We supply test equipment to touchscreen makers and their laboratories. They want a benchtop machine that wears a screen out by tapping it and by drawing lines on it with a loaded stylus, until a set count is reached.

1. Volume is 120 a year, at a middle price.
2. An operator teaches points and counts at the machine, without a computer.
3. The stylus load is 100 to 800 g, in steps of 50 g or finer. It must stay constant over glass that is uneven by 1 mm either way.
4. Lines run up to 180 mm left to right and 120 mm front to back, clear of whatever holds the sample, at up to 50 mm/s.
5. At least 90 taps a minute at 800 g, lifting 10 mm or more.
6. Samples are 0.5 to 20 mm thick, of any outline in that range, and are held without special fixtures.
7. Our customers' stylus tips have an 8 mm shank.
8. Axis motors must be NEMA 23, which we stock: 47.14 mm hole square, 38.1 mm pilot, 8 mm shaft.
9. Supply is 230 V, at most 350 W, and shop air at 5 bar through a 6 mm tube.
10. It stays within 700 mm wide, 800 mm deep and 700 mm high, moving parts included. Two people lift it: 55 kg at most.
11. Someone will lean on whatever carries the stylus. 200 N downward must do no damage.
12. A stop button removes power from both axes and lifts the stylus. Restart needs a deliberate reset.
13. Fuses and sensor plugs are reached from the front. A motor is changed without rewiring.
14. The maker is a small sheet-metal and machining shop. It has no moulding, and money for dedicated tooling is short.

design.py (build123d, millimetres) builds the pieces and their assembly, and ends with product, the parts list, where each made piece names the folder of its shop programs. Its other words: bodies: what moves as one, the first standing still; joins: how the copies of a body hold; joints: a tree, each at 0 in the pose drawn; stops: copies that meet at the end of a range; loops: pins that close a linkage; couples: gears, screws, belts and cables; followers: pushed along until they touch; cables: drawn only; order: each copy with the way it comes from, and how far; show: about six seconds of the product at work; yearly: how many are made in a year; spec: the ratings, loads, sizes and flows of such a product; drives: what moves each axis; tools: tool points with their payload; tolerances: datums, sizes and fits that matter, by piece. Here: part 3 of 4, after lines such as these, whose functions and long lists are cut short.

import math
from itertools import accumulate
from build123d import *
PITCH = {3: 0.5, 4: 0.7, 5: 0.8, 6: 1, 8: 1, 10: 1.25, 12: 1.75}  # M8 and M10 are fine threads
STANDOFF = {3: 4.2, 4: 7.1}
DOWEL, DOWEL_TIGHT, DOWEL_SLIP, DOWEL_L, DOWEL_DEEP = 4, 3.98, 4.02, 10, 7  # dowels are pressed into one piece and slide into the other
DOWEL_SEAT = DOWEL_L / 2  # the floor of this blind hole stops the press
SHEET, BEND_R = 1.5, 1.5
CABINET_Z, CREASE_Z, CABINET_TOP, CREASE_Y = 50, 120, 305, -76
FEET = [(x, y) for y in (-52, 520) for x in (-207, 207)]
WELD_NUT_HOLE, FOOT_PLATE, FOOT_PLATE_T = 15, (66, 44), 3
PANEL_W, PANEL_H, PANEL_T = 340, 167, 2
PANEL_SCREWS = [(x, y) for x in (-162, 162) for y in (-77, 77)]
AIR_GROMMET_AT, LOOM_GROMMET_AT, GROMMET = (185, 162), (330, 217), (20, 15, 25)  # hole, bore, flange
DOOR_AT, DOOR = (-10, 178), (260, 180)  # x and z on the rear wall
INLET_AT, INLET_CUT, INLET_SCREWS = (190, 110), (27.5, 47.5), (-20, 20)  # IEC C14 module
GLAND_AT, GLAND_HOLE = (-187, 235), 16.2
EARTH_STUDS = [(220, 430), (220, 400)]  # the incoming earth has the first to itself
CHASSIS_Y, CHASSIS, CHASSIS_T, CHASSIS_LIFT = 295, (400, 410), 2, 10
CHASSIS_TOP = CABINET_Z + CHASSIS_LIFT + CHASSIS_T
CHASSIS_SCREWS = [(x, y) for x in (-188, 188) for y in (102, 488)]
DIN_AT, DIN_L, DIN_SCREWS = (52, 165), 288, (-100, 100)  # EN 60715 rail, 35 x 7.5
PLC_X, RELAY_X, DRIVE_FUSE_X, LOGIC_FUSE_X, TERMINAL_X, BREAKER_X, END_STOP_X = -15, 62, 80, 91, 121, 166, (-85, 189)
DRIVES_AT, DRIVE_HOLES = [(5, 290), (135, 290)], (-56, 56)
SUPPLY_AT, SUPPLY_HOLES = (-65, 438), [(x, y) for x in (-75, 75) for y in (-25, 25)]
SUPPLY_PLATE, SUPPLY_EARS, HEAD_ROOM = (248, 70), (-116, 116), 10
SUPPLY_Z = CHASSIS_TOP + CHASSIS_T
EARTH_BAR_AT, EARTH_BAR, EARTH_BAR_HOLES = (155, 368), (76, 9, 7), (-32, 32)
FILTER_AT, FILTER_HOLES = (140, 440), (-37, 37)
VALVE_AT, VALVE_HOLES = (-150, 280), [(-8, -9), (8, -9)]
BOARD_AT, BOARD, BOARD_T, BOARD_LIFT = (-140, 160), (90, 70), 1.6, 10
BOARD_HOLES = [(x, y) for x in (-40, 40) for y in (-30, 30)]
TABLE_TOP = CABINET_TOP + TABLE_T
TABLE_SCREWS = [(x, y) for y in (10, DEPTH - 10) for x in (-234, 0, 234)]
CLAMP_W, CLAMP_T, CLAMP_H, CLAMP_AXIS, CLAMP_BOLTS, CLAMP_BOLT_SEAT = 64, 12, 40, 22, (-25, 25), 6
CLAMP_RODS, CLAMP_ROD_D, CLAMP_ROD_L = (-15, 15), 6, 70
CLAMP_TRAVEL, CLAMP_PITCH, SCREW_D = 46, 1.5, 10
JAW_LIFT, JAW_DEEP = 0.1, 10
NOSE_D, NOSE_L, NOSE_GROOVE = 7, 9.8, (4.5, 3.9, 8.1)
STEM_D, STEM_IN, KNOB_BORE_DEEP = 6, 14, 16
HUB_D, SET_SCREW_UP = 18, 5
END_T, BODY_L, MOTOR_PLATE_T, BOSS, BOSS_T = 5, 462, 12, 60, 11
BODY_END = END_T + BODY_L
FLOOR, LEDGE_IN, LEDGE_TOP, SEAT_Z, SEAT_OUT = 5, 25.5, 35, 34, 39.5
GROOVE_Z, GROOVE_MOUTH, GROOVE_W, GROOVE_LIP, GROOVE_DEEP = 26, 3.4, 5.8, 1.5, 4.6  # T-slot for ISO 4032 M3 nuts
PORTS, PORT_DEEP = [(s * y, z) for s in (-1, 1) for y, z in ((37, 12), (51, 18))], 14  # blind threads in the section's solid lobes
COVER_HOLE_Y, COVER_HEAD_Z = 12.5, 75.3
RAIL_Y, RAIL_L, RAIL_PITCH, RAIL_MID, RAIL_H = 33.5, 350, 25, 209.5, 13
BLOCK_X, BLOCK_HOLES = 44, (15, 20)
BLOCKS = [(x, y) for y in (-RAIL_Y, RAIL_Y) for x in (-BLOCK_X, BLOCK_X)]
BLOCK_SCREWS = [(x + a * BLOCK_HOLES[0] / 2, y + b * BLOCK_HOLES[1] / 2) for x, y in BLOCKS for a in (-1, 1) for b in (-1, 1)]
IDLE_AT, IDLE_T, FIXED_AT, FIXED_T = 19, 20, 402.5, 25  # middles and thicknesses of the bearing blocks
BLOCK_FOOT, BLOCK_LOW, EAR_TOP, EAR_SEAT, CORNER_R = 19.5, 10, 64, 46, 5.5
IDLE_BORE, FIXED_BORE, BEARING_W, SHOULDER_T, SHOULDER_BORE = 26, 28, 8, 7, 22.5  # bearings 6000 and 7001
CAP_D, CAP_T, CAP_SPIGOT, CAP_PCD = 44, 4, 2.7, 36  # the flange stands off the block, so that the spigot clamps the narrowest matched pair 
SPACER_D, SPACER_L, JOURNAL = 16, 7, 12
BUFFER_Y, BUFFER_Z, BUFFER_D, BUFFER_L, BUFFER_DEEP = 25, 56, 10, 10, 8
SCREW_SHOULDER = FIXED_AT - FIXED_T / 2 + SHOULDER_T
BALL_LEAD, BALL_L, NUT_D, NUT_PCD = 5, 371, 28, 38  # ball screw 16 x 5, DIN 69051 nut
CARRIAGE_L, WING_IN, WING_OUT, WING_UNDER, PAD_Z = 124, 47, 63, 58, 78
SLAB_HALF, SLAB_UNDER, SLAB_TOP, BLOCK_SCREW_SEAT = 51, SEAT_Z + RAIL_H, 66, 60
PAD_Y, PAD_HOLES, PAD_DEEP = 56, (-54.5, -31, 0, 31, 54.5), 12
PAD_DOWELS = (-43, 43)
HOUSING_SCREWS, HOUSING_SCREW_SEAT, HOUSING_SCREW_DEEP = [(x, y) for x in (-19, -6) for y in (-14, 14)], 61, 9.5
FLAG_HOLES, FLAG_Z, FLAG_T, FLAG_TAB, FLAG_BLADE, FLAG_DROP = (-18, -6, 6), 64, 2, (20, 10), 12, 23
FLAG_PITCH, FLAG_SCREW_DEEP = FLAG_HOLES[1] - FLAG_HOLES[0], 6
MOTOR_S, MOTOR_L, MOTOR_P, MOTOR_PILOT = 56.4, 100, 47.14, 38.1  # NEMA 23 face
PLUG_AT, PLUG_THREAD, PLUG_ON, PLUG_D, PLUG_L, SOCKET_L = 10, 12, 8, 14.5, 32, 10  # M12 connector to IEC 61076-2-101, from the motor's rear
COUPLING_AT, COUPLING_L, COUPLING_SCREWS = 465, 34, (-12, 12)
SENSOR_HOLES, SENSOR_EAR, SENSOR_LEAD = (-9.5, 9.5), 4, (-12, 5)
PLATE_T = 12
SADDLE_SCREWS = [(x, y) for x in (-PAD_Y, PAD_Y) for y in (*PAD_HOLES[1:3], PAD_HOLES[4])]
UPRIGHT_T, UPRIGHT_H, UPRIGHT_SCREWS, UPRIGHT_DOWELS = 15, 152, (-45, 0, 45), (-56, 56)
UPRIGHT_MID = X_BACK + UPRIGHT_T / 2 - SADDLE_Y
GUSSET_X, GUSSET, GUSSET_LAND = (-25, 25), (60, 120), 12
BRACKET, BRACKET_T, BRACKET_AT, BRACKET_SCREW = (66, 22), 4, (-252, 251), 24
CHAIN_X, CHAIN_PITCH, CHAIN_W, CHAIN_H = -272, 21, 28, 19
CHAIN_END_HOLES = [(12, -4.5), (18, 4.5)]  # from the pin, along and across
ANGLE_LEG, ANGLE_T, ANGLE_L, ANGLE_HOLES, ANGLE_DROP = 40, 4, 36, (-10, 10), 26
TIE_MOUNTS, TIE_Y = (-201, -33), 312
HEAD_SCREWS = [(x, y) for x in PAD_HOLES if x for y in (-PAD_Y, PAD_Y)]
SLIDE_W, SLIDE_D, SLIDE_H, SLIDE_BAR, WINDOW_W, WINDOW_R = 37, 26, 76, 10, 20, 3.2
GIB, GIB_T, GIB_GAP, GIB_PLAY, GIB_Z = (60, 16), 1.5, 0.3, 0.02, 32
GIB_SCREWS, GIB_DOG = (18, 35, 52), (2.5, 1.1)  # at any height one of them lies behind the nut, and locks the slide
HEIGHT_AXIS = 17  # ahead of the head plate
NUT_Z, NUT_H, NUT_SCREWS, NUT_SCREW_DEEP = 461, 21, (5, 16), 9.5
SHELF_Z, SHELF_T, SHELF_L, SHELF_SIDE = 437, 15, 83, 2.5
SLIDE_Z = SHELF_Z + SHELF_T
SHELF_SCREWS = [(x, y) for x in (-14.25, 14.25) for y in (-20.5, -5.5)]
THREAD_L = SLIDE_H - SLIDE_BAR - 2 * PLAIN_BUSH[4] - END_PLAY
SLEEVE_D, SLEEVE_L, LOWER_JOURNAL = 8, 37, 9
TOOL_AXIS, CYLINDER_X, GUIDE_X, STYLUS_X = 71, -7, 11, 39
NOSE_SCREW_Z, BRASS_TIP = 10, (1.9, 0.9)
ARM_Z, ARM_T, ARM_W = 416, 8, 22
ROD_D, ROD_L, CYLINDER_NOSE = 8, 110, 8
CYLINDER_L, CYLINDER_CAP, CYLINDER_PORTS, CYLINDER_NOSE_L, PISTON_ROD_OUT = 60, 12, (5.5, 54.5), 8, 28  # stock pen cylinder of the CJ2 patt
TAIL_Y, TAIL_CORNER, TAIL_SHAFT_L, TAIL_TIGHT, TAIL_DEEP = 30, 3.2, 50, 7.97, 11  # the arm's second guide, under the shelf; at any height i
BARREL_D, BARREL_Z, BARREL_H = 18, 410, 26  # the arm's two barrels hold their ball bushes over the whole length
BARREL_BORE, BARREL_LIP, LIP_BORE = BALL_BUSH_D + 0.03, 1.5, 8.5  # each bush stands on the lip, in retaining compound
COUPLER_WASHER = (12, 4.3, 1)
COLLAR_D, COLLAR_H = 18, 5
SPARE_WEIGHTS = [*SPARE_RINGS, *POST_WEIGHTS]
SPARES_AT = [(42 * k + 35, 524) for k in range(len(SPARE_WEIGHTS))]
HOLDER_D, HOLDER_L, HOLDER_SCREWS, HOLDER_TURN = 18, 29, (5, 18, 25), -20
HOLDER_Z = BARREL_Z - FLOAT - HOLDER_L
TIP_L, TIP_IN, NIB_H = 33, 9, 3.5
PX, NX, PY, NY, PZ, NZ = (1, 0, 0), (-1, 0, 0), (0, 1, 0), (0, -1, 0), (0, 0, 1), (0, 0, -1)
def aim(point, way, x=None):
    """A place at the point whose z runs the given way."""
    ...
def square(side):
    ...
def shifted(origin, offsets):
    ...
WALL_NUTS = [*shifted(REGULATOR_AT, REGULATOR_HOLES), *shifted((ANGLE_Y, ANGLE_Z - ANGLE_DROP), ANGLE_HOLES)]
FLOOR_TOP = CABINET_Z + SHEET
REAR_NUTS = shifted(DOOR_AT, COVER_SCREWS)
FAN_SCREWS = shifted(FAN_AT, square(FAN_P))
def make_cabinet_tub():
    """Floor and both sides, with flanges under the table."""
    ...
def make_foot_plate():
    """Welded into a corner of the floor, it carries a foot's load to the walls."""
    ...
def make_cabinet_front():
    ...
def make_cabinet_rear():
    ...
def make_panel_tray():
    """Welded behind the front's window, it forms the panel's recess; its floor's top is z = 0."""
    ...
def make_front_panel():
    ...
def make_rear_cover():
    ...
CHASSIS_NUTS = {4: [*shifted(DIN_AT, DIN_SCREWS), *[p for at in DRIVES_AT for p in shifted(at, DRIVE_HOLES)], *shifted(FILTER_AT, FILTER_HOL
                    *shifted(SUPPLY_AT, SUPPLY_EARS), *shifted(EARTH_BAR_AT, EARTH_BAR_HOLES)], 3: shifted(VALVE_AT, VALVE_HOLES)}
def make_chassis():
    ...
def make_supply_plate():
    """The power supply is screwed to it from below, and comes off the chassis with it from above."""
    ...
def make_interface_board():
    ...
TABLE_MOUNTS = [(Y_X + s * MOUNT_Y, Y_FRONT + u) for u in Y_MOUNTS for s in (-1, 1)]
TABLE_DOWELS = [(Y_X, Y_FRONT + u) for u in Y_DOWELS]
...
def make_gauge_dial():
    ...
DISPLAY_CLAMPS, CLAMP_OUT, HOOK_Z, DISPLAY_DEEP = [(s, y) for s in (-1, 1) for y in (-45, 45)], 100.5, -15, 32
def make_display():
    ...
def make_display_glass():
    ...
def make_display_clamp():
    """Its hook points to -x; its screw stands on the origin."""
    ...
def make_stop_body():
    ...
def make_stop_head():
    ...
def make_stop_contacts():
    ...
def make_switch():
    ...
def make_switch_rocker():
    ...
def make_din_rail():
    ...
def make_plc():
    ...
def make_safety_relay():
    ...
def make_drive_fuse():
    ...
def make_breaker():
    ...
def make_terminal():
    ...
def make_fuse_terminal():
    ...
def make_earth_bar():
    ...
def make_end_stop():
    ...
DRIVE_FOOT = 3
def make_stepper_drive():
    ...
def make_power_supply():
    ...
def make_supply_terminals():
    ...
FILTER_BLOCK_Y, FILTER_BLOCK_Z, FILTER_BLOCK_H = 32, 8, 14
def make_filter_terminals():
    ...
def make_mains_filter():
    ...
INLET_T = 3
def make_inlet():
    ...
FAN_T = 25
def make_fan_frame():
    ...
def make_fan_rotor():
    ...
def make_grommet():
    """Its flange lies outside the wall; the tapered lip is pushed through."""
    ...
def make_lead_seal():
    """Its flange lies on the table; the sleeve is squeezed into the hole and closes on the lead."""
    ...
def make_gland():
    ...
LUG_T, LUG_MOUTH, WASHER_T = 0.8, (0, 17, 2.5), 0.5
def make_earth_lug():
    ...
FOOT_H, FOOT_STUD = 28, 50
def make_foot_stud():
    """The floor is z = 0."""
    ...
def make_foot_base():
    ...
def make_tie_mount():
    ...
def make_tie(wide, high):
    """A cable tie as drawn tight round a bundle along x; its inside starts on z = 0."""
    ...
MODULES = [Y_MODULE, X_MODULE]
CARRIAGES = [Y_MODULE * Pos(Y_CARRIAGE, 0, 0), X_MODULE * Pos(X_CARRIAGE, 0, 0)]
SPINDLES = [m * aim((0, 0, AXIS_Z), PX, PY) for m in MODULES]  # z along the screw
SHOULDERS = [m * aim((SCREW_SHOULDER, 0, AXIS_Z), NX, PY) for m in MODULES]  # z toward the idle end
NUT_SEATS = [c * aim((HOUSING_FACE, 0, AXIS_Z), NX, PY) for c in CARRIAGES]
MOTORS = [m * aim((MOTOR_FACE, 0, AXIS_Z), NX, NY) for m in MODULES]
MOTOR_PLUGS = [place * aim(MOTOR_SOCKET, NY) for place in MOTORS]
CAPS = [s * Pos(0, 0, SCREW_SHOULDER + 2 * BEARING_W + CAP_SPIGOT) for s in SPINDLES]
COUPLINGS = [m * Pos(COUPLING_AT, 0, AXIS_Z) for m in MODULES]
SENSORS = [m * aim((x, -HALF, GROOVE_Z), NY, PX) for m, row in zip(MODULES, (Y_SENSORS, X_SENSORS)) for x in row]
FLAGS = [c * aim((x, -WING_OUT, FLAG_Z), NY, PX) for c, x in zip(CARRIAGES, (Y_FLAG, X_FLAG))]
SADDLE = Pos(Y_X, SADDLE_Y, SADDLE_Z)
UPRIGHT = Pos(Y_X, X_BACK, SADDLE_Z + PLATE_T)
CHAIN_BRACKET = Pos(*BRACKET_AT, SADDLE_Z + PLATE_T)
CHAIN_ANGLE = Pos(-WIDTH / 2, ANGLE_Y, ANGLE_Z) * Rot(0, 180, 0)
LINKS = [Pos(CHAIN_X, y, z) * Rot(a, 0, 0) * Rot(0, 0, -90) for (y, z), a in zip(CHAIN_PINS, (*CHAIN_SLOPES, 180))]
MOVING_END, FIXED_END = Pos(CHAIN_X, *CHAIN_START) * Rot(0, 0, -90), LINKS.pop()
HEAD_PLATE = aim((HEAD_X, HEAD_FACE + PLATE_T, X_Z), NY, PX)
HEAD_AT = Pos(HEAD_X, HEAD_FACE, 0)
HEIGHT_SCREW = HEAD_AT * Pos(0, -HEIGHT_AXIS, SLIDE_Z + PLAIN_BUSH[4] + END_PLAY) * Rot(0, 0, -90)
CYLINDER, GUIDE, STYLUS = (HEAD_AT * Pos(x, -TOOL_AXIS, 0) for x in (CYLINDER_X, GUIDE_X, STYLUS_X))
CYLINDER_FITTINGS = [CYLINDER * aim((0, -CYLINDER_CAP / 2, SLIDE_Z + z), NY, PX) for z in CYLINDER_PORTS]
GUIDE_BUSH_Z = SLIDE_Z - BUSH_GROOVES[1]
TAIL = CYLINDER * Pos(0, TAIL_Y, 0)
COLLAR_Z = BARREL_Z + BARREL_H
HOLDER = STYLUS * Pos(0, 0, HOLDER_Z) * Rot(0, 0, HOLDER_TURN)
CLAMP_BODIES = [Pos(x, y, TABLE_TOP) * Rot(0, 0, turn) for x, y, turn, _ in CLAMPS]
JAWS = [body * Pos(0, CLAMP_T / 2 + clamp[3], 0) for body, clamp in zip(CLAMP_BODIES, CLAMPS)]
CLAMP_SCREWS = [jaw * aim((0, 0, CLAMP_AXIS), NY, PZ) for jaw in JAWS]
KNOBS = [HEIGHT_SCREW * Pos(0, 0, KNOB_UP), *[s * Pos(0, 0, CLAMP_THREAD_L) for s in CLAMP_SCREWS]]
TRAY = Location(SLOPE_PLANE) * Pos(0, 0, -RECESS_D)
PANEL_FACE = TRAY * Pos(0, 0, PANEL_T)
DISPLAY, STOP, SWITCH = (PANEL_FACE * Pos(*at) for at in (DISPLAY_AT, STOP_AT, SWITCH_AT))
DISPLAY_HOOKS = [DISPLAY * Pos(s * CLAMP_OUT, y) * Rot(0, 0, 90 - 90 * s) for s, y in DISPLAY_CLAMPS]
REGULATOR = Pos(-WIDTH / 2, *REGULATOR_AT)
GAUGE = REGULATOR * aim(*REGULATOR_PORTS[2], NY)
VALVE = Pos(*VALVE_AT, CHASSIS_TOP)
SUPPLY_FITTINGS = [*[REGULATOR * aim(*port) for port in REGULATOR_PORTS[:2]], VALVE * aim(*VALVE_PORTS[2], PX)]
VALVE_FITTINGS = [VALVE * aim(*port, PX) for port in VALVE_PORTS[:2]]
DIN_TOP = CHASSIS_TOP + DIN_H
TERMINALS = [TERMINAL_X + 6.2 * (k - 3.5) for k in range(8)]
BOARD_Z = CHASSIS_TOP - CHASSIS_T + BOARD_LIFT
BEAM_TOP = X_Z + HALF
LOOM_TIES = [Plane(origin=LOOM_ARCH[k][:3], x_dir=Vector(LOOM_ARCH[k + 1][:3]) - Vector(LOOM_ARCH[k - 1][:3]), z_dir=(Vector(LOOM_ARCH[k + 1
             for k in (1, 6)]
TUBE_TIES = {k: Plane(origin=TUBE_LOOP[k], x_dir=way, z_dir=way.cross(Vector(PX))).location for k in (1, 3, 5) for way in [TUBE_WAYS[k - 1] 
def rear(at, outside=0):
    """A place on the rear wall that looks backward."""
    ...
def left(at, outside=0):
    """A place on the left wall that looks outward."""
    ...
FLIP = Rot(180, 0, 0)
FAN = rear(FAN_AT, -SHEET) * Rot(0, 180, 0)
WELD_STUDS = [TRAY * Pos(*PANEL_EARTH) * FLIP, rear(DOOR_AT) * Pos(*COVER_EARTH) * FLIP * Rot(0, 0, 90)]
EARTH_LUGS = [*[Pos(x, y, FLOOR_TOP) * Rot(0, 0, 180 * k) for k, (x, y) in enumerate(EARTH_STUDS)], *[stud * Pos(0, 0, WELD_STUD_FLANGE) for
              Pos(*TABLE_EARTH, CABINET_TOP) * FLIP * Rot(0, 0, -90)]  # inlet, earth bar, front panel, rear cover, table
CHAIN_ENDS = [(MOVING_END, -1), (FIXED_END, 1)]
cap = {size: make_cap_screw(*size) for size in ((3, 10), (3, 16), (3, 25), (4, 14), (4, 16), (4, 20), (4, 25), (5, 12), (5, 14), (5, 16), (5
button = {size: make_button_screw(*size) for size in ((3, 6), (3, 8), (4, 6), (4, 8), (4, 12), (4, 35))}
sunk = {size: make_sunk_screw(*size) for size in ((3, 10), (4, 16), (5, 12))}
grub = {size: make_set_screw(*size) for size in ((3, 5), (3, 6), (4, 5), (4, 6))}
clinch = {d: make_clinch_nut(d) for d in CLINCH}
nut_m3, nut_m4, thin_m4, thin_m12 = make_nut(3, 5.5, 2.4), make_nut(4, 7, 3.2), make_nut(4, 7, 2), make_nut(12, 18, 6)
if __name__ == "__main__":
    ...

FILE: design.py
    dowel, clamp_rod, weld_nut = make_pin(DOWEL, DOWEL_L), make_pin(CLAMP_ROD_D, CLAMP_ROD_L), make_weld_nut()
    standoff = {d: make_ring(STANDOFF[d], d, CHASSIS_LIFT) for d in STANDOFF}
    foot_stud, foot_base, display_clamp, terminal, end_stop, drive = make_foot_stud(), make_foot_base(), make_display_clamp(), make_terminal(), make_end_stop(), make_stepper_drive()
    fitting, collar, silencer = {s: make_fitting(s) for s in FITTINGS}, {s: make_fitting_collar(s) for s in FITTINGS}, make_silencer()

    clamp_body, clamp_jaw, clamp_screw, clamp_knob = make_clamp_body(), make_clamp_jaw(), make_clamp_screw(), make_clamp_knob()
    body, cover, end_plate, motor_plate, idle_block, fixed_block = make_module_body(), make_module_cover(), make_end_plate(), make_motor_plate(), make_idle_block(), make_fixed_block()
    bearing_cap, spacer, carriage, housing, flag = make_bearing_cap(), make_bearing_spacer(), make_carriage(), make_nut_housing(), make_flag()
    rail, block, ball_screw, ball_nut, motor, shaft, coupling = make_rail(), make_rail_block(), make_ball_screw(), make_ball_nut(), make_motor(), make_motor_shaft(), make_coupling()
    fixed_inner, fixed_outer, idle_inner, idle_outer = make_ring(17.1, JOURNAL, BEARING_W), make_outer_ring(FIXED_BORE, 17.2), make_ring(15.1, 10, BEARING_W), make_outer_ring(IDLE_BORE, 15.2)
    lock_nut, screw_clip, bush_clip, buffer, sensor = make_nut(JOURNAL, 19, 10), make_circlip(9.6, 1.8, 3.3, 2.4), make_circlip(14.3, 2.2, 3.6, 3.3), make_buffer(), make_sensor()
    gusset, link, plain_bush, ball_bush, head_rod, tie_mount, tie = make_gusset(), make_chain_link(), make_plain_bush(), make_ball_bush(), make_head_rod(), make_tie_mount(), make_tie(12, 13)
    assembly = Compound(children=[
        Location() * make_cabinet_tub(),  # Cabinet tub-1
        Location() * make_cabinet_front(),  # Cabinet front-1
        Location() * make_cabinet_rear(),  # Cabinet rear-1
        TRAY * make_panel_tray(),  # Panel tray-1
        *[Pos(x, y, FLOOR_TOP) * make_foot_plate() for x, y in FEET],  # Foot plate
        *[Pos(x, y, FLOOR_TOP + FOOT_PLATE_T) * weld_nut for x, y in FEET],  # Weld nut
        *[Pos(x, y, CABINET_TOP - SHEET) * FLIP * clinch[6] for x, y in TABLE_SCREWS],  # Table nut
        *[left(at, -SHEET) * FLIP * clinch[4] for at in WALL_NUTS],  # Wall nut
        *[rear(at, -SHEET) * FLIP * clinch[4] for at in REAR_NUTS],  # Rear nut
        *[TRAY * Pos(x, y, -SHEET) * FLIP * clinch[4] for x, y in PANEL_SCREWS],  # Tray nut
        *[Pos(x, y, CABINET_Z) * standoff[4] for x, y in CHASSIS_SCREWS],  # Chassis standoff
        *[Pos(x, y, CABINET_Z) * make_pin(4, 12) for x, y in EARTH_STUDS],  # Earth stud
        WELD_STUDS[0] * make_weld_stud(),  # Panel stud-1
        WELD_STUDS[1] * make_weld_stud(),  # Cover stud-1
        *[stud * make_ring(12, 6, WELD_STUD_FLANGE) for stud in WELD_STUDS],  # Stud shim
        *[place * make_earth_lug() for place in EARTH_LUGS],  # Earth lug
        *[place * Pos(0, 0, LUG_T) * make_ring(8, 4.3, WASHER_T) for place in EARTH_LUGS],  # Earth washer
        *[place * Pos(0, 0, LUG_T + WASHER_T) * nut_m4 for place in EARTH_LUGS[:-1]],  # Earth nut
        EARTH_LUGS[-1] * Pos(0, 0, LUG_T + WASHER_T) * button[4, 8],  # Earth screw-1
        *[Pos(x, y) * foot_base for x, y in FEET],  # Foot base
        *[Pos(x, y) * foot_stud for x, y in FEET],  # Foot stud
        *[Pos(x, y, CABINET_Z) * FLIP * thin_m12 for x, y in FEET],  # Foot nut
        rear(INLET_AT) * make_inlet(),  # Mains inlet-1
        *[rear(at, INLET_T) * sunk[3, 10] for at in shifted(INLET_AT, INLET_SCREWS)],  # Inlet screw
        *[rear(at, -SHEET) * FLIP * Rot(0, 0, 30) * nut_m3 for at in shifted(INLET_AT, INLET_SCREWS)],  # Inlet nut
        FAN * make_fan_frame(),  # Fan frame-1
        FAN * make_fan_rotor(),  # Fan rotor-1
        *[rear(at) * button[4, 35] for at in FAN_SCREWS],  # Fan screw
        *[rear(at, -SHEET - FAN_T) * FLIP * make_nylon_nut() for at in FAN_SCREWS],  # Fan nut
        rear(GLAND_AT) * make_gland(),  # Cable gland-1
        rear(GLAND_AT, -SHEET) * FLIP * make_nut(16, 22, 5),  # Gland nut-1
        rear(DOOR_AT) * make_rear_cover(),  # Rear cover-1
        *[rear(at, SHEET) * button[4, 8] for at in REAR_NUTS],  # Rear cover screw
        *[left(at) * make_grommet() for at in (LOOM_GROMMET_AT, AIR_GROMMET_AT)],  # Grommet
        REGULATOR * make_regulator(),  # Filter regulator-1
        *[left(at, 2) * button[4, 8] for at in WALL_NUTS[:2]],  # Regulator screw
        GAUGE * make_gauge_case(),  # Gauge case-1
        GAUGE * make_gauge_bezel(),  # Gauge bezel-1
        GAUGE * make_gauge_dial(),  # Gauge dial-1
        *[place * fitting["G6"] for place in SUPPLY_FITTINGS],  # Supply fitting
        *[place * collar["G6"] for place in SUPPLY_FITTINGS],  # Supply fitting collar
        TRAY * make_front_panel(),  # Front panel-1
        *[PANEL_FACE * Pos(x, y) * button[4, 8] for x, y in PANEL_SCREWS],  # Panel screw
        DISPLAY * make_display(),  # Touch display-1
        DISPLAY * make_display_glass(),  # Display glass-1
        *[place * display_clamp for place in DISPLAY_HOOKS],  # Display clamp
        *[place * Pos(0, 0, -PANEL_T - 25) * FLIP * cap[4, 25] for place in DISPLAY_HOOKS],  # Display screw
        STOP * make_stop_body(),  # Stop button body-1
        STOP * make_stop_head(),  # Stop button head-1
        STOP * Pos(0, 0, -PANEL_T) * FLIP * make_ring(29, 22, 6),  # Stop button nut-1
        STOP * make_stop_contacts(),  # Stop button contacts-1
        SWITCH * make_switch(),  # Power switch-1
        SWITCH * make_switch_rocker(),  # Power switch rocker-1
        Pos(0, 0, CHASSIS_TOP - CHASSIS_T) * make_chassis(),  # Chassis-1
        *[Pos(x, y, CHASSIS_TOP) * button[4, 8] for x, y in CHASSIS_SCREWS],  # Chassis screw
        *[Pos(x, y, CHASSIS_TOP - CHASSIS_T) * FLIP * clinch[4] for x, y in CHASSIS_NUTS[4]],  # Chassis nut
        *[Pos(x, y, CHASSIS_TOP - CHASSIS_T) * FLIP * clinch[3] for x, y in CHASSIS_NUTS[3]],  # Valve nut
        *[Pos(x, y, CHASSIS_TOP - CHASSIS_T) * standoff[3] for x, y in shifted(BOARD_AT, BOARD_HOLES)],  # Board standoff
        Pos(*BOARD_AT, BOARD_Z) * make_interface_board(),  # Interface board-1
        *[Pos(x, y, BOARD_Z + BOARD_T) * button[3, 6] for x, y in shifted(BOARD_AT, BOARD_HOLES)],  # Board screw
        Pos(*DIN_AT, CHASSIS_TOP) * make_din_rail(),  # DIN rail-1
        *[Pos(x, y, CHASSIS_TOP + 1) * button[4, 6] for x, y in shifted(DIN_AT, DIN_SCREWS)],  # DIN screw
        Pos(PLC_X, DIN_AT[1], DIN_TOP) * make_plc(),  # PLC-1
        Pos(RELAY_X, DIN_AT[1], DIN_TOP) * make_safety_relay(),  # Stop relay-1
        Pos(DRIVE_FUSE_X, DIN_AT[1], DIN_TOP) * make_drive_fuse(),  # Drive fuse-1
        Pos(LOGIC_FUSE_X, DIN_AT[1], DIN_TOP) * make_fuse_terminal(),  # Logic fuse-1
        *[Pos(x, DIN_AT[1], DIN_TOP) * terminal for x in TERMINALS],  # Terminal
        Pos(BREAKER_X, DIN_AT[1], DIN_TOP) * make_breaker(),  # Breaker-1
        *[Pos(x, DIN_AT[1], DIN_TOP) * end_stop for x in END_STOP_X],  # End stop
        *[Pos(x, y, CHASSIS_TOP) * drive for x, y in DRIVES_AT],  # Stepper drive
        *[Pos(x, y, CHASSIS_TOP + DRIVE_FOOT) * button[4, 8] for at in DRIVES_AT for x, y in shifted(at, DRIVE_HOLES)],  # Drive screw
        Pos(*SUPPLY_AT, CHASSIS_TOP) * make_supply_plate(),  # Supply plate-1
        Pos(*SUPPLY_AT, SUPPLY_Z) * make_power_supply(),  # Power supply-1
        Pos(*SUPPLY_AT, SUPPLY_Z) * make_supply_terminals(),  # Supply terminals-1
        *[Pos(x, y, CHASSIS_TOP) * FLIP * button[4, 6] for x, y in shifted(SUPPLY_AT, SUPPLY_HOLES)],  # Supply screw
        *[Pos(x, y, SUPPLY_Z) * button[4, 8] for x, y in shifted(SUPPLY_AT, SUPPLY_EARS)],  # Supply plate screw
        Pos(*EARTH_BAR_AT, CHASSIS_TOP) * make_earth_bar(),  # Earth bar-1
        *[Pos(x, y, CHASSIS_TOP + EARTH_BAR[2]) * button[4, 12] for x, y in shifted(EARTH_BAR_AT, EARTH_BAR_HOLES)],  # Earth bar screw
        Pos(*FILTER_AT, CHASSIS_TOP) * make_mains_filter(),  # Mains filter-1
        *[Pos(FILTER_AT[0], FILTER_AT[1] + s * FILTER_BLOCK_Y, CHASSIS_TOP + FILTER_BLOCK_Z) * make_filter_terminals() for s in (-1, 1)],  # Filter terminals
        *[Pos(x, y, CHASSIS_TOP + 1) * button[4, 6] for x, y in shifted(FILTER_AT, FILTER_HOLES)],  # Filter screw
        VALVE * make_valve(),  # Air valve-1
        VALVE * make_valve_coil(),  # Air valve coil-1
        *[VALVE * Pos(x, y, VALVE_H) * cap[3, 25] for x, y in VALVE_HOLES],  # Valve screw
        *[place * fitting["G4"] for place in VALVE_FITTINGS],  # Valve fitting
        *[place * collar["G4"] for place in VALVE_FITTINGS],  # Valve fitting collar
        *[VALVE * aim(*port, PX) * silencer for port in VALVE_PORTS[3:]],  # Exhaust silencer
        Pos(0, 0, CABINET_TOP) * make_table(),  # Table-1
        *[Pos(x, y, TABLE_TOP - TABLE_SEAT) * cap[6, 10] for x, y in TABLE_SCREWS],  # Table screw
        *[Pos(x, y, CABINET_TOP + MOUNT_SEAT) * FLIP * cap[5, 12] for x, y in TABLE_MOUNTS],  # Y mount screw
        *[Pos(x, y, TABLE_TOP - DOWEL_SEAT) * dowel for x, y in TABLE_DOWELS],  # Table dowel
        *[Pos(x, y, TABLE_TOP) * make_lead_seal() for x, y in TABLE_LEADS],  # Lead seal
        *[place * clamp_body for place in CLAMP_BODIES],  # Clamp body
        *[place * Pos(x, 0, CLAMP_H - CLAMP_BOLT_SEAT) * cap[5, 40] for place in CLAMP_BODIES for x in CLAMP_BOLTS],  # Clamp bolt
        *[place * clamp_jaw for place in JAWS],  # Clamp jaw
        *[place * aim((x, JAW_DEEP, CLAMP_AXIS), NY) * clamp_rod for place in JAWS for x in CLAMP_RODS],  # Clamp rod
        *[place * Pos(x, CLAMP_T / 2, CLAMP_AXIS + CLAMP_ROD_D / 2 + 6) * grub[4, 6] for place in JAWS for x in CLAMP_RODS],  # Jaw set screw
        *[place * Pos(0, CLAMP_T / 2, CLAMP_AXIS + NOSE_GROOVE[0] / 2 + 6.1) * grub[4, 6] for place in JAWS],  # Jaw keeper screw
        *[place * clamp_screw for place in CLAMP_SCREWS],  # Clamp screw
        *[place * clamp_knob for place in KNOBS[1:]],  # Clamp knob
        KNOBS[0] * make_height_knob(),  # Height knob-1
        *[place * aim(point, way) * grub[4, 6] for place in KNOBS for point, way in (((STEM_D / 2 - STEM_FLAT + 6, 0, SET_SCREW_UP), PX), ((0, -STEM_R - 6, SET_SCREW_UP), NY))],  # Knob set screw
        *[m * body for m in MODULES],  # Module body
        *[m * Pos(RAIL_MID, y, SEAT_Z) * rail for m in MODULES for y in (-RAIL_Y, RAIL_Y)],  # Rail
        *[m * Pos(x, y, SEAT_Z + RAIL_SEAT) * cap[3, 10] for m in MODULES for x, y in RAIL_SCREWS],  # Rail screw
        *[c * Pos(x, y, SEAT_Z) * block for c in CARRIAGES for x, y in BLOCKS],  # Rail block
        *[place * ball_screw for place in SHOULDERS],  # Ball screw
        *[place * ball_nut for place in NUT_SEATS],  # Ball nut
        *[c * housing for c in CARRIAGES],  # Nut housing
        *[place * Pos(x, y, -NUT_FLANGE) * FLIP * cap[5, 20] for place in NUT_SEATS for x, y in NUT_HOLES],  # Ball nut screw
        *[m * Pos(FIXED_AT, 0, 0) * fixed_block for m in MODULES],  # Fixed block
        *[place * Pos(0, 0, -k * BEARING_W) * fixed_inner for place in SHOULDERS for k in (1, 2)],  # Fixed bearing inner ring
        *[place * Pos(0, 0, -k * BEARING_W) * fixed_outer for place in SHOULDERS for k in (1, 2)],  # Fixed bearing outer ring
        *[s * Pos(0, 0, SCREW_SHOULDER + 2 * BEARING_W) * spacer for s in SPINDLES],  # Bearing spacer
        *[s * Pos(0, 0, SCREW_SHOULDER + 2 * BEARING_W + SPACER_L) * lock_nut for s in SPINDLES],  # Lock nut
        *[place * bearing_cap for place in CAPS],  # Bearing cap
        *[place * Pos(x, y, CAP_T) * cap[3, 10] for place in CAPS for x, y in CAP_HOLES],  # Bearing cap screw
        *[place * Pos(0, 0, BALL_L) * idle_inner for place in SHOULDERS],  # Idle bearing inner ring
        *[place * Pos(0, 0, BALL_L) * idle_outer for place in SHOULDERS],  # Idle bearing outer ring
        *[place * Pos(0, 0, BALL_L + BEARING_W) * screw_clip for place in SHOULDERS],  # Screw circlip
        *[m * Pos(IDLE_AT, 0, 0) * idle_block for m in MODULES],  # Idle block
        *[m * aim((x, y, BUFFER_Z), way) * buffer for m in MODULES for x, way in ((IDLE_AT + IDLE_T / 2, PX), (FIXED_AT - FIXED_T / 2, NX)) for y in (-BUFFER_Y, BUFFER_Y)],  # Buffer
        *[m * Pos(x, y, EAR_SEAT) * cap[4, 20] for m in MODULES for x, y in LEDGE_SCREWS],  # Ledge screw
        *[c * carriage for c in CARRIAGES],  # Carriage
        *[c * Pos(x, PAD_Y, PAD_Z - DOWEL_SEAT) * dowel for c in CARRIAGES for x in PAD_DOWELS],  # Carriage dowel
        *[c * Pos(x, y, BLOCK_SCREW_SEAT) * cap[3, 16] for c in CARRIAGES for x, y in BLOCK_SCREWS],  # Rail block screw
        *[c * Pos(x, y, HOUSING_SCREW_SEAT) * cap[4, 16] for c in CARRIAGES for x, y in HOUSING_SCREWS],  # Housing screw
        *[m * end_plate for m in MODULES],  # End plate
        *[m * aim((0, y, z), NX) * sunk[4, 16] for m in MODULES for y, z in PORTS],  # End plate screw
        *[m * Pos(BODY_END, 0, 0) * motor_plate for m in MODULES],  # Motor plate
        *[m * aim((BODY_END + MOTOR_PLATE_T - MOTOR_PLATE_SEAT, y, z), PX) * cap[4, 20] for m in MODULES for y, z in PORTS],  # Motor plate screw
        *[place * motor for place in MOTORS],  # Stepper motor
        *[place * shaft for place in MOTORS],  # Motor shaft
        *[place * make_motor_plug() for place in MOTOR_PLUGS],  # Motor plug
        *[place * Pos(x, y, -5) * FLIP * cap[5, 14] for place in MOTORS for x, y in square(MOTOR_P)],  # Motor screw
        *[place * coupling for place in COUPLINGS],  # Coupling
        *[place * Pos(x, COUPLING_SCREW_Y, COUPLING_SEAT) * cap[3, 10] for place in COUPLINGS for x in COUPLING_SCREWS],  # Coupling screw
        *[place * sensor for place in SENSORS],  # Slot sensor
        *[place * Pos(x, 0, SENSOR_EAR) * button[3, 8] for place in SENSORS for x in SENSOR_HOLES],  # Sensor screw
        *[place * Pos(x, 0, -GROOVE_LIP) * FLIP * nut_m3 for place in SENSORS for x in SENSOR_HOLES],  # Sensor nut
        *[place * flag for place in FLAGS],  # Flag
        *[place * Pos(s * FLAG_PITCH / 2, 0, FLAG_T) * button[3, 6] for place in FLAGS for s in (-1, 1)],  # Flag screw
        *[m * cover for m in MODULES],  # Module cover
        *[m * Pos(x, y, COVER_HEAD_Z) * sunk[3, 10] for m in MODULES for x, y in COVER_HOLES],  # Cover screw
        SADDLE * make_saddle(),  # Saddle-1
        *[SADDLE * Pos(x, y, PLATE_T - M6_SEAT) * cap[6, 16] for x, y in SADDLE_SCREWS],  # Saddle screw
        UPRIGHT * make_upright(),  # Upright-1
        *[SADDLE * Pos(x, UPRIGHT_MID, UPRIGHT_SEAT) * FLIP * cap[6, 16] for x in UPRIGHT_SCREWS],  # Upright screw
        *[SADDLE * Pos(x, UPRIGHT_MID, PLATE_T - DOWEL_SEAT) * dowel for x in UPRIGHT_DOWELS],  # Saddle dowel
        *[UPRIGHT * Pos(x, UPRIGHT_T, 0) * gusset for x in GUSSET_X],  # Gusset
        *[SADDLE * Pos(x, y, M5_SEAT) * FLIP * cap[5, 16] for x, y in SADDLE_GUSSET_SCREWS],  # Gusset foot screw
        *[UPRIGHT * aim((x, M5_SEAT, z), NY) * cap[5, 20] for x, z in UPRIGHT_GUSSET_SCREWS],  # Gusset back screw
        *[UPRIGHT * aim((x, DOWEL_SEAT, z), NY) * dowel for x, z in UPRIGHT_PINS],  # Beam dowel
        *[UPRIGHT * aim((x, UPRIGHT_T, z), PY) * cap[5, 22] for x, z in UPRIGHT_MOUNTS],  # X mount screw
        CHAIN_BRACKET * make_chain_bracket(),  # Chain bracket-1
        CHAIN_BRACKET * Pos(BRACKET_SCREW, 0, BRACKET_T) * sunk[5, 12],  # Bracket screw-1
        CHAIN_ANGLE * make_chain_angle(),  # Chain angle-1
        *[left(at, ANGLE_T) * button[4, 8] for at in WALL_NUTS[2:]],  # Angle screw
        MOVING_END * make_chain_moving_end(),  # Chain moving end-1
        *[place * link for place in LINKS],  # Chain link
        FIXED_END * make_chain_fixed_end(),  # Chain fixed end-1
        *[end * Pos(way * a, b, CHAIN_H / 2 - CHAIN_BAR) * FLIP * button[3, 6] for end, way in CHAIN_ENDS for a, b in CHAIN_END_HOLES],  # Chain screw
        *[end * Pos(way * (CHAIN_END_L + TONGUE_TIE), 0, TONGUE_Z) * FLIP * make_tie(18, 13.6) for end, way in CHAIN_ENDS],  # Chain tie
        *[Pos(x, TIE_Y, BEAM_TOP) * tie_mount for x in TIE_MOUNTS],  # Tie mount
        *[Pos(x, TIE_Y, BEAM_TOP + 2.3) * tie for x in TIE_MOUNTS],  # Cable tie
        *[place * Pos(0, 0, -5) * tie for place in LOOM_TIES],  # Cable tie
        *[place * Pos(0, 0, -1.9) * make_tie(8, 3.8) for place in TUBE_TIES.values()],  # Tube tie
        HEAD_PLATE * make_head_plate(),  # Head plate-1
        *[HEAD_PLATE * Pos(x, y, PLATE_T - M6_SEAT) * cap[6, 16] for x, y in HEAD_SCREWS],  # Head plate screw
        HEAD_AT * Pos(0, 0, NUT_Z) * make_height_nut(),  # Height nut-1
        *[HEAD_PLATE * Pos(x, y, M4_SEAT) * FLIP * cap[4, 14] for x, y in HEAD_NUT_SCREWS],  # Height nut screw
        HEAD_AT * Pos(0, 0, SLIDE_Z) * make_height_slide(),  # Height slide-1
        HEAD_AT * aim((GIB_X, -HEIGHT_AXIS, SLIDE_Z + GIB_Z), PX, PZ) * make_gib(),  # Gib-1
        *[HEAD_AT * aim((GIB_X + GIB_DOG[1] - 6, -HEIGHT_AXIS, SLIDE_Z + z), NX) * make_pointed_screw(4, 6, *GIB_DOG) for z in GIB_SCREWS],  # Gib screw

        *[HEAD_AT * aim((0, -HEIGHT_AXIS, z), way) * plain_bush for z, way in ((SLIDE_Z + SLIDE_H - SLIDE_BAR, NZ), (SLIDE_Z, PZ))],  # Plain bush
        HEIGHT_SCREW * make_height_screw(),  # Height screw-1
        HEIGHT_SCREW * Pos(0, 0, KNOB_UP - SLEEVE_L) * make_height_sleeve(),  # Height sleeve-1
        HEAD_AT * Pos(0, 0, SHELF_Z) * make_cylinder_shelf(),  # Cylinder shelf-1
        *[HEAD_AT * Pos(x, y, SHELF_Z) * FLIP * cap[4, 25] for x, y in SHELF_SCREWS],  # Shelf screw
        CYLINDER * Pos(0, 0, SLIDE_Z) * make_cylinder(),  # Air cylinder-1
        CYLINDER * Pos(0, 0, SLIDE_Z) * make_piston_rod(),  # Piston rod-1
        CYLINDER * aim((-CYLINDER_NOSE / 2 - 6, 0, SHELF_Z + NOSE_SCREW_Z), NX) * make_pointed_screw(4, 6, *BRASS_TIP),  # Nose set screw-1
        *[place * fitting["M5"] for place in CYLINDER_FITTINGS],  # Cylinder fitting
        *[place * collar["M5"] for place in CYLINDER_FITTINGS],  # Cylinder fitting collar
        *[place * ball_bush for place in (GUIDE * Pos(0, 0, GUIDE_BUSH_Z), *[axis * Pos(0, 0, BARREL_Z + BARREL_LIP) for axis in (STYLUS, TAIL)])],  # Ball bush
        *[GUIDE * Pos(0, 0, GUIDE_BUSH_Z + z) * bush_clip for z in (BUSH_GROOVES[1], BUSH_GROOVES[0] + 0.1)],  # Bush circlip
        HEAD_AT * Pos(0, -TOOL_AXIS, ARM_Z) * make_stylus_arm(),  # Stylus arm-1
        TAIL * Pos(0, 0, SHELF_Z + TAIL_DEEP - TAIL_SHAFT_L) * make_pin(ROD_D, TAIL_SHAFT_L),  # Tail shaft-1
        CYLINDER * Pos(0, 0, ARM_Z + COUPLER_L) * thin_m4,  # Rod nut-1
        CYLINDER * Pos(0, 0, ARM_Z) * make_rod_coupler(),  # Rod coupler-1
        CYLINDER * Pos(0, 0, ARM_Z) * FLIP * make_ring(*COUPLER_WASHER),  # Coupler washer-1
        CYLINDER * Pos(0, 0, ARM_Z - COUPLER_WASHER[2]) * FLIP * button[4, 8],  # Coupler screw-1
        *[place * head_rod for place in (GUIDE * Pos(0, 0, ARM_Z), STYLUS * Pos(0, 0, HOLDER_Z + TIP_IN))],  # Head rod
        GUIDE * aim((0, ROD_D / 2 + 6, ARM_Z + ARM_T / 2), PY) * grub[3, 6],  # Guide set screw-1
        STYLUS * Pos(0, 0, COLLAR_Z) * make_lift_collar(),  # Lift collar-1
        STYLUS * aim((0, ROD_D / 2 + 5, COLLAR_Z + COLLAR_H / 2), PY) * grub[3, 5],  # Collar set screw-1
        STYLUS * Pos(0, 0, COLLAR_Z + COLLAR_H) * make_ring_weight(),  # Ring weight-1
        HOLDER * make_tip_holder(),  # Tip holder-1
        *[HOLDER * aim((0, -ROD_D / 2 - 5, z), NY) * grub[4, 5] for z in HOLDER_SCREWS],  # Holder set screw
        STYLUS * Pos(0, 0, HOLDER_Z + TIP_IN - TIP_L) * make_tip(),  # Tip-1
        STYLUS * Pos(0, 0, HOLDER_Z + TIP_IN - TIP_L) * make_nib(),  # Nib-1
        Pos(*SPARES_AT[0], TABLE_TOP) * make_weight(25),  # Weight 25 g-1
        Pos(*SPARES_AT[1], TABLE_TOP) * make_weight(100),  # Weight 100 g-1
        Pos(*SPARES_AT[2], TABLE_TOP) * make_weight(200),  # Weight 200 g-1
        Pos(*SPARES_AT[3], TABLE_TOP) * make_post_weight(300),  # Weight 300 g-1
        Pos(*SPARES_AT[4], TABLE_TOP) * make_post_weight(500),  # Weight 500 g-1
    ])


# ================================================================ pieces
def made(finish, material, *names, **more):
    return {name: {"folder": name.lower().replace(" ", "_"), "material": material, "finish": finish, **more} for name in names}


def standard(size, *names, **more):
    return {name: {"bought": size, **more} for name in names}


def unit(name, sold_as, finish, material, grams, *threads, **more):
    return {name: {"bought": sold_as, "finish": finish, "material": material, "grams": grams, **({"threads": list(threads)} if threads else {}), **more}}


def thread(d, start, way, length, male=False, pitch=None):
    return {"male": male, "d": d, "pitch": pitch or PITCH[d], "from": list(start), "to": list(Vector(start) + Vector(way) * length)}


def fitting_unit(name, size, sold_as, grams):
    _, d, length, _, _ = FITTINGS[size]
    return {**unit(name, sold_as, "brass", "brass", grams, thread(d, (0, 0, 0), NZ, length, True, G18_PITCH if d == G18 else None)),
            **unit(name + " collar", sold_as, "#1552d0 plastic", "acetal (POM)", 0.4)}


G18_PITCH = 0.907
SPARES = [f"Weight {grams} g" for grams in SPARE_WEIGHTS]
ALUMINIUM, EXTRUSION, STEEL_SHEET, FREE_STEEL = "aluminium 6061-T6", "aluminium 6063-T6", "steel DC01", "free-cutting steel 11SMnPb30"
ANODISED, POWDER, BLACK, GREY, RED = "anodised aluminium", "#dfe2e2 paint", "black plastic", "grey plastic", "#d8231c plastic"
BALL_SCREW, STEPPER = "rolled ball screw 16 x 5 with flanged nut, C7, ends machined", "stepper motor NEMA 23, 57 x 100, 1.8 deg, 2.2 N m, 3 A, with M12 socket"
AIR_CYLINDER, AIR_VALVE = "double-acting pen air cylinder, bore 10, stroke 15, 7 bar", "pneumatic solenoid valve 5/2, G1/8, 24 V DC 3 W"
STOP_BUTTON, ROCKER = "mushroom emergency stop button for a 22 mm hole, turn to release, two NC blocks 10 A", "round snap-in rocker switch with red 230 V lamp, 10 A, for a 23 mm hole"
TOUCH_PANEL, AXIAL_FAN = "touch panel display 7 inch, 24 V 6 W, with fixing clamps", "axial fan 80 x 80 x 25, 24 V 3 W, 64 m3/h"
PRESSURE_GAUGE, FOOT = "air pressure gauge with chrome bezel, 40 mm, 10 bar, G1/8 at the back", "levelling foot M12 x 50, nylon base 58"
POWER_SUPPLY, MAINS_FILTER = "enclosed power supply 230 V to 24 V 350 W, 14.6 A, 215 x 115 x 30", "potted mains filter 250 V 6 A with screw terminals"
DRAG_CHAIN, CABLE_GLAND = "drag chain 15 x 20, pitch 21, radius 38, with end brackets", "cable gland M16 x 1.5 with lock nut, 4 to 8 mm"

pieces = {
    **made(POWDER, STEEL_SHEET, "Cabinet tub", "Cabinet front", "Cabinet rear", "Panel tray", "Rear cover"),
    **made(POWDER, "mild steel S235", "Foot plate"),
    **made("zinc steel", "galvanised steel DX51D", "Chassis", "Supply plate"),
    **made("zinc steel", STEEL_SHEET, "Flag"),
    **made("#141414 paint", "aluminium 5052-H32", "Front panel"),
    **made("#12703a plastic", "FR4", "Interface board"),  # its finish is the solder mask
    **made(ANODISED, EXTRUSION, "Module body", "Module cover", "Chain angle"),
    **made(ANODISED, ALUMINIUM, "Table", "End plate", "Motor plate", "Idle block", "Fixed block", "Bearing cap", "Carriage", "Nut housing", "Saddle", "Upright", "Gusset", "Chain bracket",
           "Head plate", "Height slide", "Height knob", "Cylinder shelf", "Stylus arm", "Lift collar", "Tip holder", "Clamp jaw", "Clamp knob"),
    **made(ANODISED, ALUMINIUM, "Clamp body", threads=[thread(SCREW_D, (0, -CLAMP_T / 2, CLAMP_AXIS), PY, CLAMP_T, pitch=CLAMP_PITCH)]),
    **made("blackened steel", FREE_STEEL, "Clamp screw", threads=[thread(SCREW_D, (0, 0, 0), PZ, CLAMP_THREAD_L, True, CLAMP_PITCH)]),
    **made("blackened steel", "alloy steel 42CrMo4", "Height screw", threads=[thread(SCREW_D, (0, 0, 0), PZ, THREAD_L, True)]),
    **made("nickel", "brass C360", "Height nut", threads=[thread(SCREW_D, (0, -HEIGHT_AXIS, 0), PZ, NUT_H)]),
    **made("blackened steel", FREE_STEEL, "Bearing spacer"),
    **made("stainless steel", "stainless steel 303", "Height sleeve", "Ring weight", *SPARES),
    **made("stainless steel", "stainless steel 304", "Gib"),
    **made("steel", "hardened shaft steel", "Head rod"),
    **made("brass", "brass C360", "Tip"),
    **made("nickel", "brass C360", "Rod coupler"),

    **standard("ISO4762 M3x10", "Rail screw", "Bearing cap screw", "Coupling screw"),
    **standard("ISO4762 M3x16", "Rail block screw"),
    **standard("ISO4762 M3x25", "Valve screw"),
    **standard("ISO4762 M4x14", "Height nut screw"),
    **standard("ISO4762 M4x16", "Housing screw"),
    **standard("ISO4762 M4x20", "Ledge screw", "Motor plate screw"),
    **standard("ISO4762 M4x25", "Display screw", "Shelf screw"),
    **standard("ISO4762 M5x12", "Y mount screw"),
    **standard("ISO4762 M5x14", "Motor screw", finish="zinc steel"),
    **standard("ISO4762 M5x16", "Gusset foot screw"),
    **standard("ISO4762 M5x20", "Ball nut screw", "Gusset back screw"),
    **standard("ISO4762 M5x22", "X mount screw"),
    **standard("ISO4762 M5x40", "Clamp bolt", finish="zinc steel"),
    **standard("ISO4762 M6x10", "Table screw", finish="zinc steel"),
    **standard("ISO4762 M6x16", "Saddle screw", "Upright screw"),
    **standard("ISO4762 M6x16", "Head plate screw", finish="zinc steel"),
    **standard("ISO7380 M3x6", "Board screw", "Flag screw", "Chain screw"),
    **standard("ISO7380 M3x8", "Sensor screw"),
    **standard("ISO7380 M4x6", "DIN screw", "Supply screw", "Filter screw"),
    **standard("ISO7380 M4x8", "Rear cover screw", "Regulator screw", "Panel screw", "Chassis screw", "Drive screw", "Angle screw", "Supply plate screw", "Earth screw", "Coupler screw", finish="stainless steel"),
    **standard("ISO7380 M4x12", "Earth bar screw"),
    **standard("ISO7380 M4x35", "Fan screw"),
    **standard("ISO10642 M3x10", "Inlet screw", "Cover screw", finish="stainless steel"),
    **standard("ISO10642 M4x16", "End plate screw", finish="stainless steel"),
    **standard("ISO10642 M5x12", "Bracket screw", finish="stainless steel"),
    # All set screws but the gib's and the tip's, and the rod coupler's nut and screw, go in with medium threadlocker.
    **standard("ISO4026 M3x5", "Collar set screw"),
    **standard("ISO4026 M3x6", "Guide set screw"),
    **standard("ISO4026 M4x5", "Holder set screw"),
    **standard("ISO4026 M4x6", "Jaw set screw", "Jaw keeper screw", "Knob set screw"),
    **standard("ISO4032 M3", "Inlet nut", "Sensor nut"),
    **standard("ISO4032 M4", "Earth nut"),
    **standard("ISO10511 M4", "Fan nut"),
    **standard("ISO4035 M4", "Rod nut"),
    **standard("ISO4035 M12", "Foot nut"),
    **standard("ISO2338 4x10", "Table dowel", "Carriage dowel", "Saddle dowel", "Beam dowel"),
    **standard("CLINCH M3", "Valve nut"),
    **standard("CLINCH M4", "Wall nut", "Rear nut", "Tray nut", "Chassis nut"),
    **standard("CLINCH M6", "Table nut"),
    **standard("STANDOFF M3x10", "Board standoff"),
    **standard("STANDOFF M4x10", "Chassis standoff"),
    **standard("STUD M4x12", "Earth stud"),
    **standard("BEARING 6000", "Idle bearing inner ring", "Idle bearing outer ring"),

    **unit("Weld nut", "hexagon weld nut DIN 929 M12", "steel", "steel", 14, thread(12, (0, 0, -1.2), PZ, 11.2)),
    **unit("Panel stud", "weld stud M4 x 10, ISO 13918 PT, AlMg3", "aluminium", "aluminium", 0.3, thread(4, (0, 0, 2), PZ, 8, True)),
    **unit("Cover stud", "weld stud M4 x 10, ISO 13918 PT, steel 4.8, copper plated", "copper plated steel", "mild steel S235", 0.9, thread(4, (0, 0, 2), PZ, 8, True)),
    **unit("Stud shim", "stainless shim washer DIN 988, bore 6, outside 12, 1 thick", "stainless steel", "stainless steel", 0.7),
    **unit("Gib screw", "set screw with dog point M4 x 6, ISO 4028, with locking patch", "blackened steel", "steel, 45H", 0.3, thread(4, (0, 0, 0), NZ, 6 - GIB_DOG[1], True)),
    **unit("Nose set screw", "brass-tipped grub screw, M4, 6 long", "blackened steel", "steel, 45H", 0.35, thread(4, (0, 0, 0), NZ, 6 - BRASS_TIP[1], True)),
    **unit("Clamp rod", "hardened and ground shaft 6 h6, cut to 70 and chamfered", "steel", "bearing steel 100Cr6", 15.5),
    **unit("Tail shaft", "hardened and ground shaft 8 h6, cut to 50 and chamfered", "steel", "bearing steel 100Cr6", 19.5),
    **unit("Coupler washer", "large washer ISO 7093 M4, bore 4.3, outside 12, 1 thick", "stainless steel", "stainless steel", 0.8),
    **unit("Foot base", FOOT, BLACK, "PA6", 30),
    **unit("Foot stud", FOOT, "zinc steel", "steel", 85, thread(12, (0, 0, FOOT_H), PZ, FOOT_STUD, True)),
    **unit("Earth lug", "crimp ring terminal M4, 1.5 mm2", "tin", "copper", 1),
    **unit("Earth washer", "toothed lock washer DIN 6798 A 4.3", "zinc steel", "spring steel", 0.15),
    **unit("Earth bar", "brass earth terminal bar, 5 ways of 4 mm2, two fixing holes", "brass", "brass", 36),
    **unit("Mains inlet", "IEC appliance inlet with switch, without fuse, C14, 10 A, screwed", BLACK, "PA6", 30),
    **unit("Fan frame", AXIAL_FAN, BLACK, "PBT-GF30", 44),
    **unit("Fan rotor", AXIAL_FAN, BLACK, "PBT-GF30", 30),
    **unit("Cable gland", CABLE_GLAND, BLACK, "PA6", 7, thread(16, (0, 0, 0), NZ, 8, True, 1.5)),
    **unit("Gland nut", CABLE_GLAND, BLACK, "PA6", 2, thread(16, (0, 0, 0), PZ, 5, pitch=1.5)),
    **unit("Grommet", "push-in rubber grommet, hole 20, bore 15, flange 25", "black rubber", "rubber", 1.5),
    **unit("Lead seal", "rubber sleeve grommet for a 5 mm hole, bore 2.4, flange 8, sleeve 5.6 x 8", "black rubber", "rubber", 0.2),
    **unit("Filter regulator", "air filter-regulator G1/8 on its bracket, 5 micron, 0.5 to 8 bar", BLACK, "aluminium", 170, *[thread(G18, p, -Vector(w), 10, pitch=G18_PITCH) for p, w in REGULATOR_PORTS]),
    **unit("Gauge case", PRESSURE_GAUGE, BLACK, "ABS", 55, thread(G18, (0, 0, 0), NZ, 8, True, G18_PITCH)),
    **unit("Gauge bezel", PRESSURE_GAUGE, "chrome", "steel", 12),
    **unit("Gauge dial", PRESSURE_GAUGE, "white paint", "aluminium", 3),
    **fitting_unit("Supply fitting", "G6", "straight brass push-in air fitting, G1/8 to 6 mm tube, 10 bar", 14),
    **fitting_unit("Valve fitting", "G4", "straight brass push-in air fitting, G1/8 to 4 mm tube, 10 bar", 13),
    **fitting_unit("Cylinder fitting", "M5", "straight brass push-in flow control, M5 to 4 mm tube, meter-out by a fixed 0.2 mm orifice, with check valve, 10 bar", 7),
    **unit("Exhaust silencer", "sintered exhaust silencer, G1/8", "brass", "brass", 9, thread(G18, (0, 0, 0), NZ, 6, True, G18_PITCH)),
    **unit("Air valve", AIR_VALVE, "aluminium", "aluminium", 66, *[thread(G18, p, -Vector(w), 8, pitch=G18_PITCH) for p, w in VALVE_PORTS]),
    **unit("Air valve coil", AIR_VALVE, BLACK, "PA6", 55),
    **unit("Air cylinder", AIR_CYLINDER, "stainless steel", "stainless steel", 28, thread(CYLINDER_NOSE, (0, 0, 0), NZ, CYLINDER_NOSE_L, True), *[thread(5, (0, -CYLINDER_CAP / 2, z), PY, PORT_THREAD) for z in CYLINDER_PORTS]),
    **unit("Piston rod", AIR_CYLINDER, "stainless steel", "stainless steel", 8, thread(4, (0, 0, -PISTON_ROD_OUT), PZ, 15, True)),
    **unit("Touch display", TOUCH_PANEL, "#2c2d30 plastic", "ABS", 480),
    **unit("Display glass", TOUCH_PANEL, "#6d6d6b plastic", "glass", 35),
    **unit("Display clamp", TOUCH_PANEL, BLACK, "PA6", 2, thread(4, (0, 0, HOOK_Z - 6), PZ, 12)),
    **unit("Stop button body", STOP_BUTTON, "#e8a91c plastic", "PA6", 14, thread(22, (0, 0, 0), NZ, 13, True, 1.5)),
    **unit("Stop button head", STOP_BUTTON, RED, "PC", 14),
    **unit("Stop button nut", STOP_BUTTON, BLACK, "PA6", 2, thread(22, (0, 0, 0), PZ, 6, pitch=1.5)),
    **unit("Stop button contacts", STOP_BUTTON, BLACK, "PA6", 28),
    **unit("Power switch", ROCKER, "white plastic", "PA6", 6),
    **unit("Power switch rocker", ROCKER, "#b3121d plastic", "PC", 2),
    **unit("DIN rail", "DIN rail 35 x 7.5, 288 long", "zinc steel", "steel", 96),
    **unit("PLC", "PLC controller for DIN rail, 24 V 7 W, 14 inputs, 6 transistor and 4 relay outputs, two pulse trains", GREY, "PC-ABS", 420),
    **unit("Stop relay", "safety relay for emergency stop, DIN rail, 24 V DC 2 W, two channels, monitored reset, 3 force-guided NO paths 6 A (inrush 20 A), 1 NC", "#e8c21c plastic", "PA6", 190),
    **unit("Drive fuse", "DIN rail electronic fuse, 24 V DC 8 A, limits the current to 12 A, for loads to 20 mF", GREY, "PA6", 65),
    **unit("Logic fuse", "DIN rail fuse terminal with fuse 5 x 20, T2 A", GREY, "PA6", 18),
    **unit("Terminal", "DIN rail terminal block 4 mm2, 32 A, with bridge", GREY, "PA6", 9),
    **unit("Breaker", "circuit breaker, 2 poles, C6, 230 V", "white plastic", "PA6", 210),
    **unit("End stop", "screw-down end stop for 35 mm rail, 8 wide", GREY, "PA6", 7),
    **unit("Stepper drive", "stepper motor driver, 20 to 50 V, 4.2 A peak, step and direction at 5 to 24 V", BLACK, "aluminium", 280),
    **unit("Power supply", POWER_SUPPLY, "aluminium", "aluminium", 720, *[thread(4, (x, y, 0), PZ, 5) for x, y in SUPPLY_HOLES]),
    **unit("Supply terminals", POWER_SUPPLY, BLACK, "PA6", 40),
    **unit("Mains filter", MAINS_FILTER, "tin", "steel", 120),
    **unit("Filter terminals", MAINS_FILTER, GREY, "PA6", 8),
    **unit("Rail", "miniature profile rail 12, 350 long", "steel", "steel", 228),
    **unit("Rail block", "ball carriage for miniature profile rail 12, standard, 2.84 kN", "steel", "steel", 34,
           *[thread(3, (a * BLOCK_HOLES[0] / 2, b * BLOCK_HOLES[1] / 2, RAIL_H), NZ, 3.5) for a in (-1, 1) for b in (-1, 1)]),
    **unit("Ball screw", BALL_SCREW, "steel", "steel", 580, thread(JOURNAL, (0, 0, -JOURNAL_L), PZ, LOCK_THREAD, True, 1)),
    **unit("Ball nut", BALL_SCREW, "steel", "steel", 220),
    **unit("Fixed bearing inner ring", "angular contact ball bearing 7001, 12 x 28 x 8, matched", "steel", "steel", 7),
    **unit("Fixed bearing outer ring", "angular contact ball bearing 7001, 12 x 28 x 8, matched", "steel", "steel", 15),
    **unit("Lock nut", "bearing lock nut M12 x 1", "blackened steel", "steel", 15, thread(JOURNAL, (0, 0, 0), PZ, 10, pitch=1)),
    **unit("Screw circlip", "shaft circlip DIN 471 10 x 1, groove 9.6 x 1.1", "blackened steel", "spring steel", 0.4, flexible=True),
    **unit("Bush circlip", "shaft circlip DIN 471 15 x 1, groove 14.3 x 1.1", "blackened steel", "spring steel", 0.7, flexible=True),
    **unit("Buffer", "rubber buffer 10 x 10 with stud M4", "black rubber", "rubber", 2, thread(4, (0, 0, 0), NZ, 6, True)),
    **unit("Stepper motor", STEPPER, "black paint", "steel", 1330, thread(PLUG_THREAD, MOTOR_SOCKET, PY, SOCKET_L, True, 1)),
    **unit("Motor plug", "keyed M12 cable plug, A-coded, straight, 4 poles, 4 A, for 5 mm cable", BLACK, "PA6", 14, thread(PLUG_THREAD, (0, 0, 0), NZ, PLUG_ON, pitch=1)),
    **unit("Motor shaft", STEPPER, "steel", "steel", 18),
    **unit("Coupling", "beam coupling 25 x 34, clamp hubs 8 and 10, 3 N m", "aluminium", "aluminium", 35, *[thread(3, (x, COUPLING_SCREW_Y, -0.5), NZ, 8) for x in COUPLING_SCREWS]),
    **unit("Slot sensor", "slotted photoelectric sensor, gap 5, 24 V NPN, with lead", BLACK, "PBT-GF30", 6),
    **unit("Chain moving end", DRAG_CHAIN, BLACK, "PA6-GF30", 5),
    **unit("Chain link", DRAG_CHAIN, BLACK, "PA6-GF30", 5),
    **unit("Chain fixed end", DRAG_CHAIN, BLACK, "PA6-GF30", 5),
    **unit("Tie mount", "self-adhesive cable tie mount 15 x 15", "white plastic", "PA6", 0.5),
    **unit("Cable tie", "cable tie 2.5 x 100, nylon, 80 N", "white plastic", "PA6", 0.3, flexible=True),
    **unit("Chain tie", "cable tie 2.5 x 100, nylon, 80 N", BLACK, "PA6", 0.3, flexible=True),
    **unit("Tube tie", "cable tie 2.5 x 100, nylon, 80 N", "white plastic", "PA6", 0.1, flexible=True),
    **unit("Plain bush", "flanged sintered bush 6 x 10 x 10, flange 14 x 2", "bronze", "sintered bronze", 4.3),
    **unit("Ball bush", "linear ball bush 8 x 15 x 24, standard, 274 N", "steel", "steel", 16),
    **unit("Nib", "conductive rubber stylus nib 7, with peg 5 long for a 4 mm hole", "black rubber", "silicone", 0.2),
}


# ================================================================ what moves as one
def each(name, count, first=1):
    return [f"{name}-{k}" for k in range(first, first + count)]


def one(*names):
    return [f"{name}-1" for name in names]


def share(k, counts):
    """The copies that belong to the k-th of several like assemblies."""
    return [copy for name, count in counts.items() for copy in each(name, count, k * count + 1)]


MODULE_FRAME = {"Module body": 1, "Rail": 2, "Rail screw": len(RAIL_SCREWS), "Fixed block": 1, "Fixed bearing outer ring": 2, "Bearing cap": 1, "Bearing cap screw": 4,
                "Idle bearing outer ring": 1, "Idle block": 1, "Buffer": 4, "Ledge screw": len(LEDGE_SCREWS), "End plate": 1, "End plate screw": 4, "Motor plate": 1,
                "Motor plate screw": 4, "Stepper motor": 1, "Motor plug": 1, "Motor screw": 4, "Slot sensor": 2, "Sensor screw": 4, "Sensor nut": 4, "Module cover": 1, "Cover screw": 4}
MODULE_ROTOR = {"Ball screw": 1, "Fixed bearing inner ring": 2, "Bearing spacer": 1, "Lock nut": 1, "Idle bearing inner ring": 1, "Screw circlip": 1, "Coupling": 1, "Coupling screw": 2, "Motor shaft": 1}
MODULE_SLIDE = {"Carriage": 1, "Carriage dowel": 2, "Rail block": 4, "Rail block screw": len(BLOCK_SCREWS), "Ball nut": 1, "Nut housing": 1, "Ball nut screw": 4, "Housing screw": 4, "Flag": 1, "Flag screw": 2}
JAW = {"Clamp jaw": 1, "Clamp rod": 2, "Jaw set screw": 2, "Jaw keeper screw": 1}
LINK_BODIES = [f"link {k + 1}" for k in range(len(LINKS))]
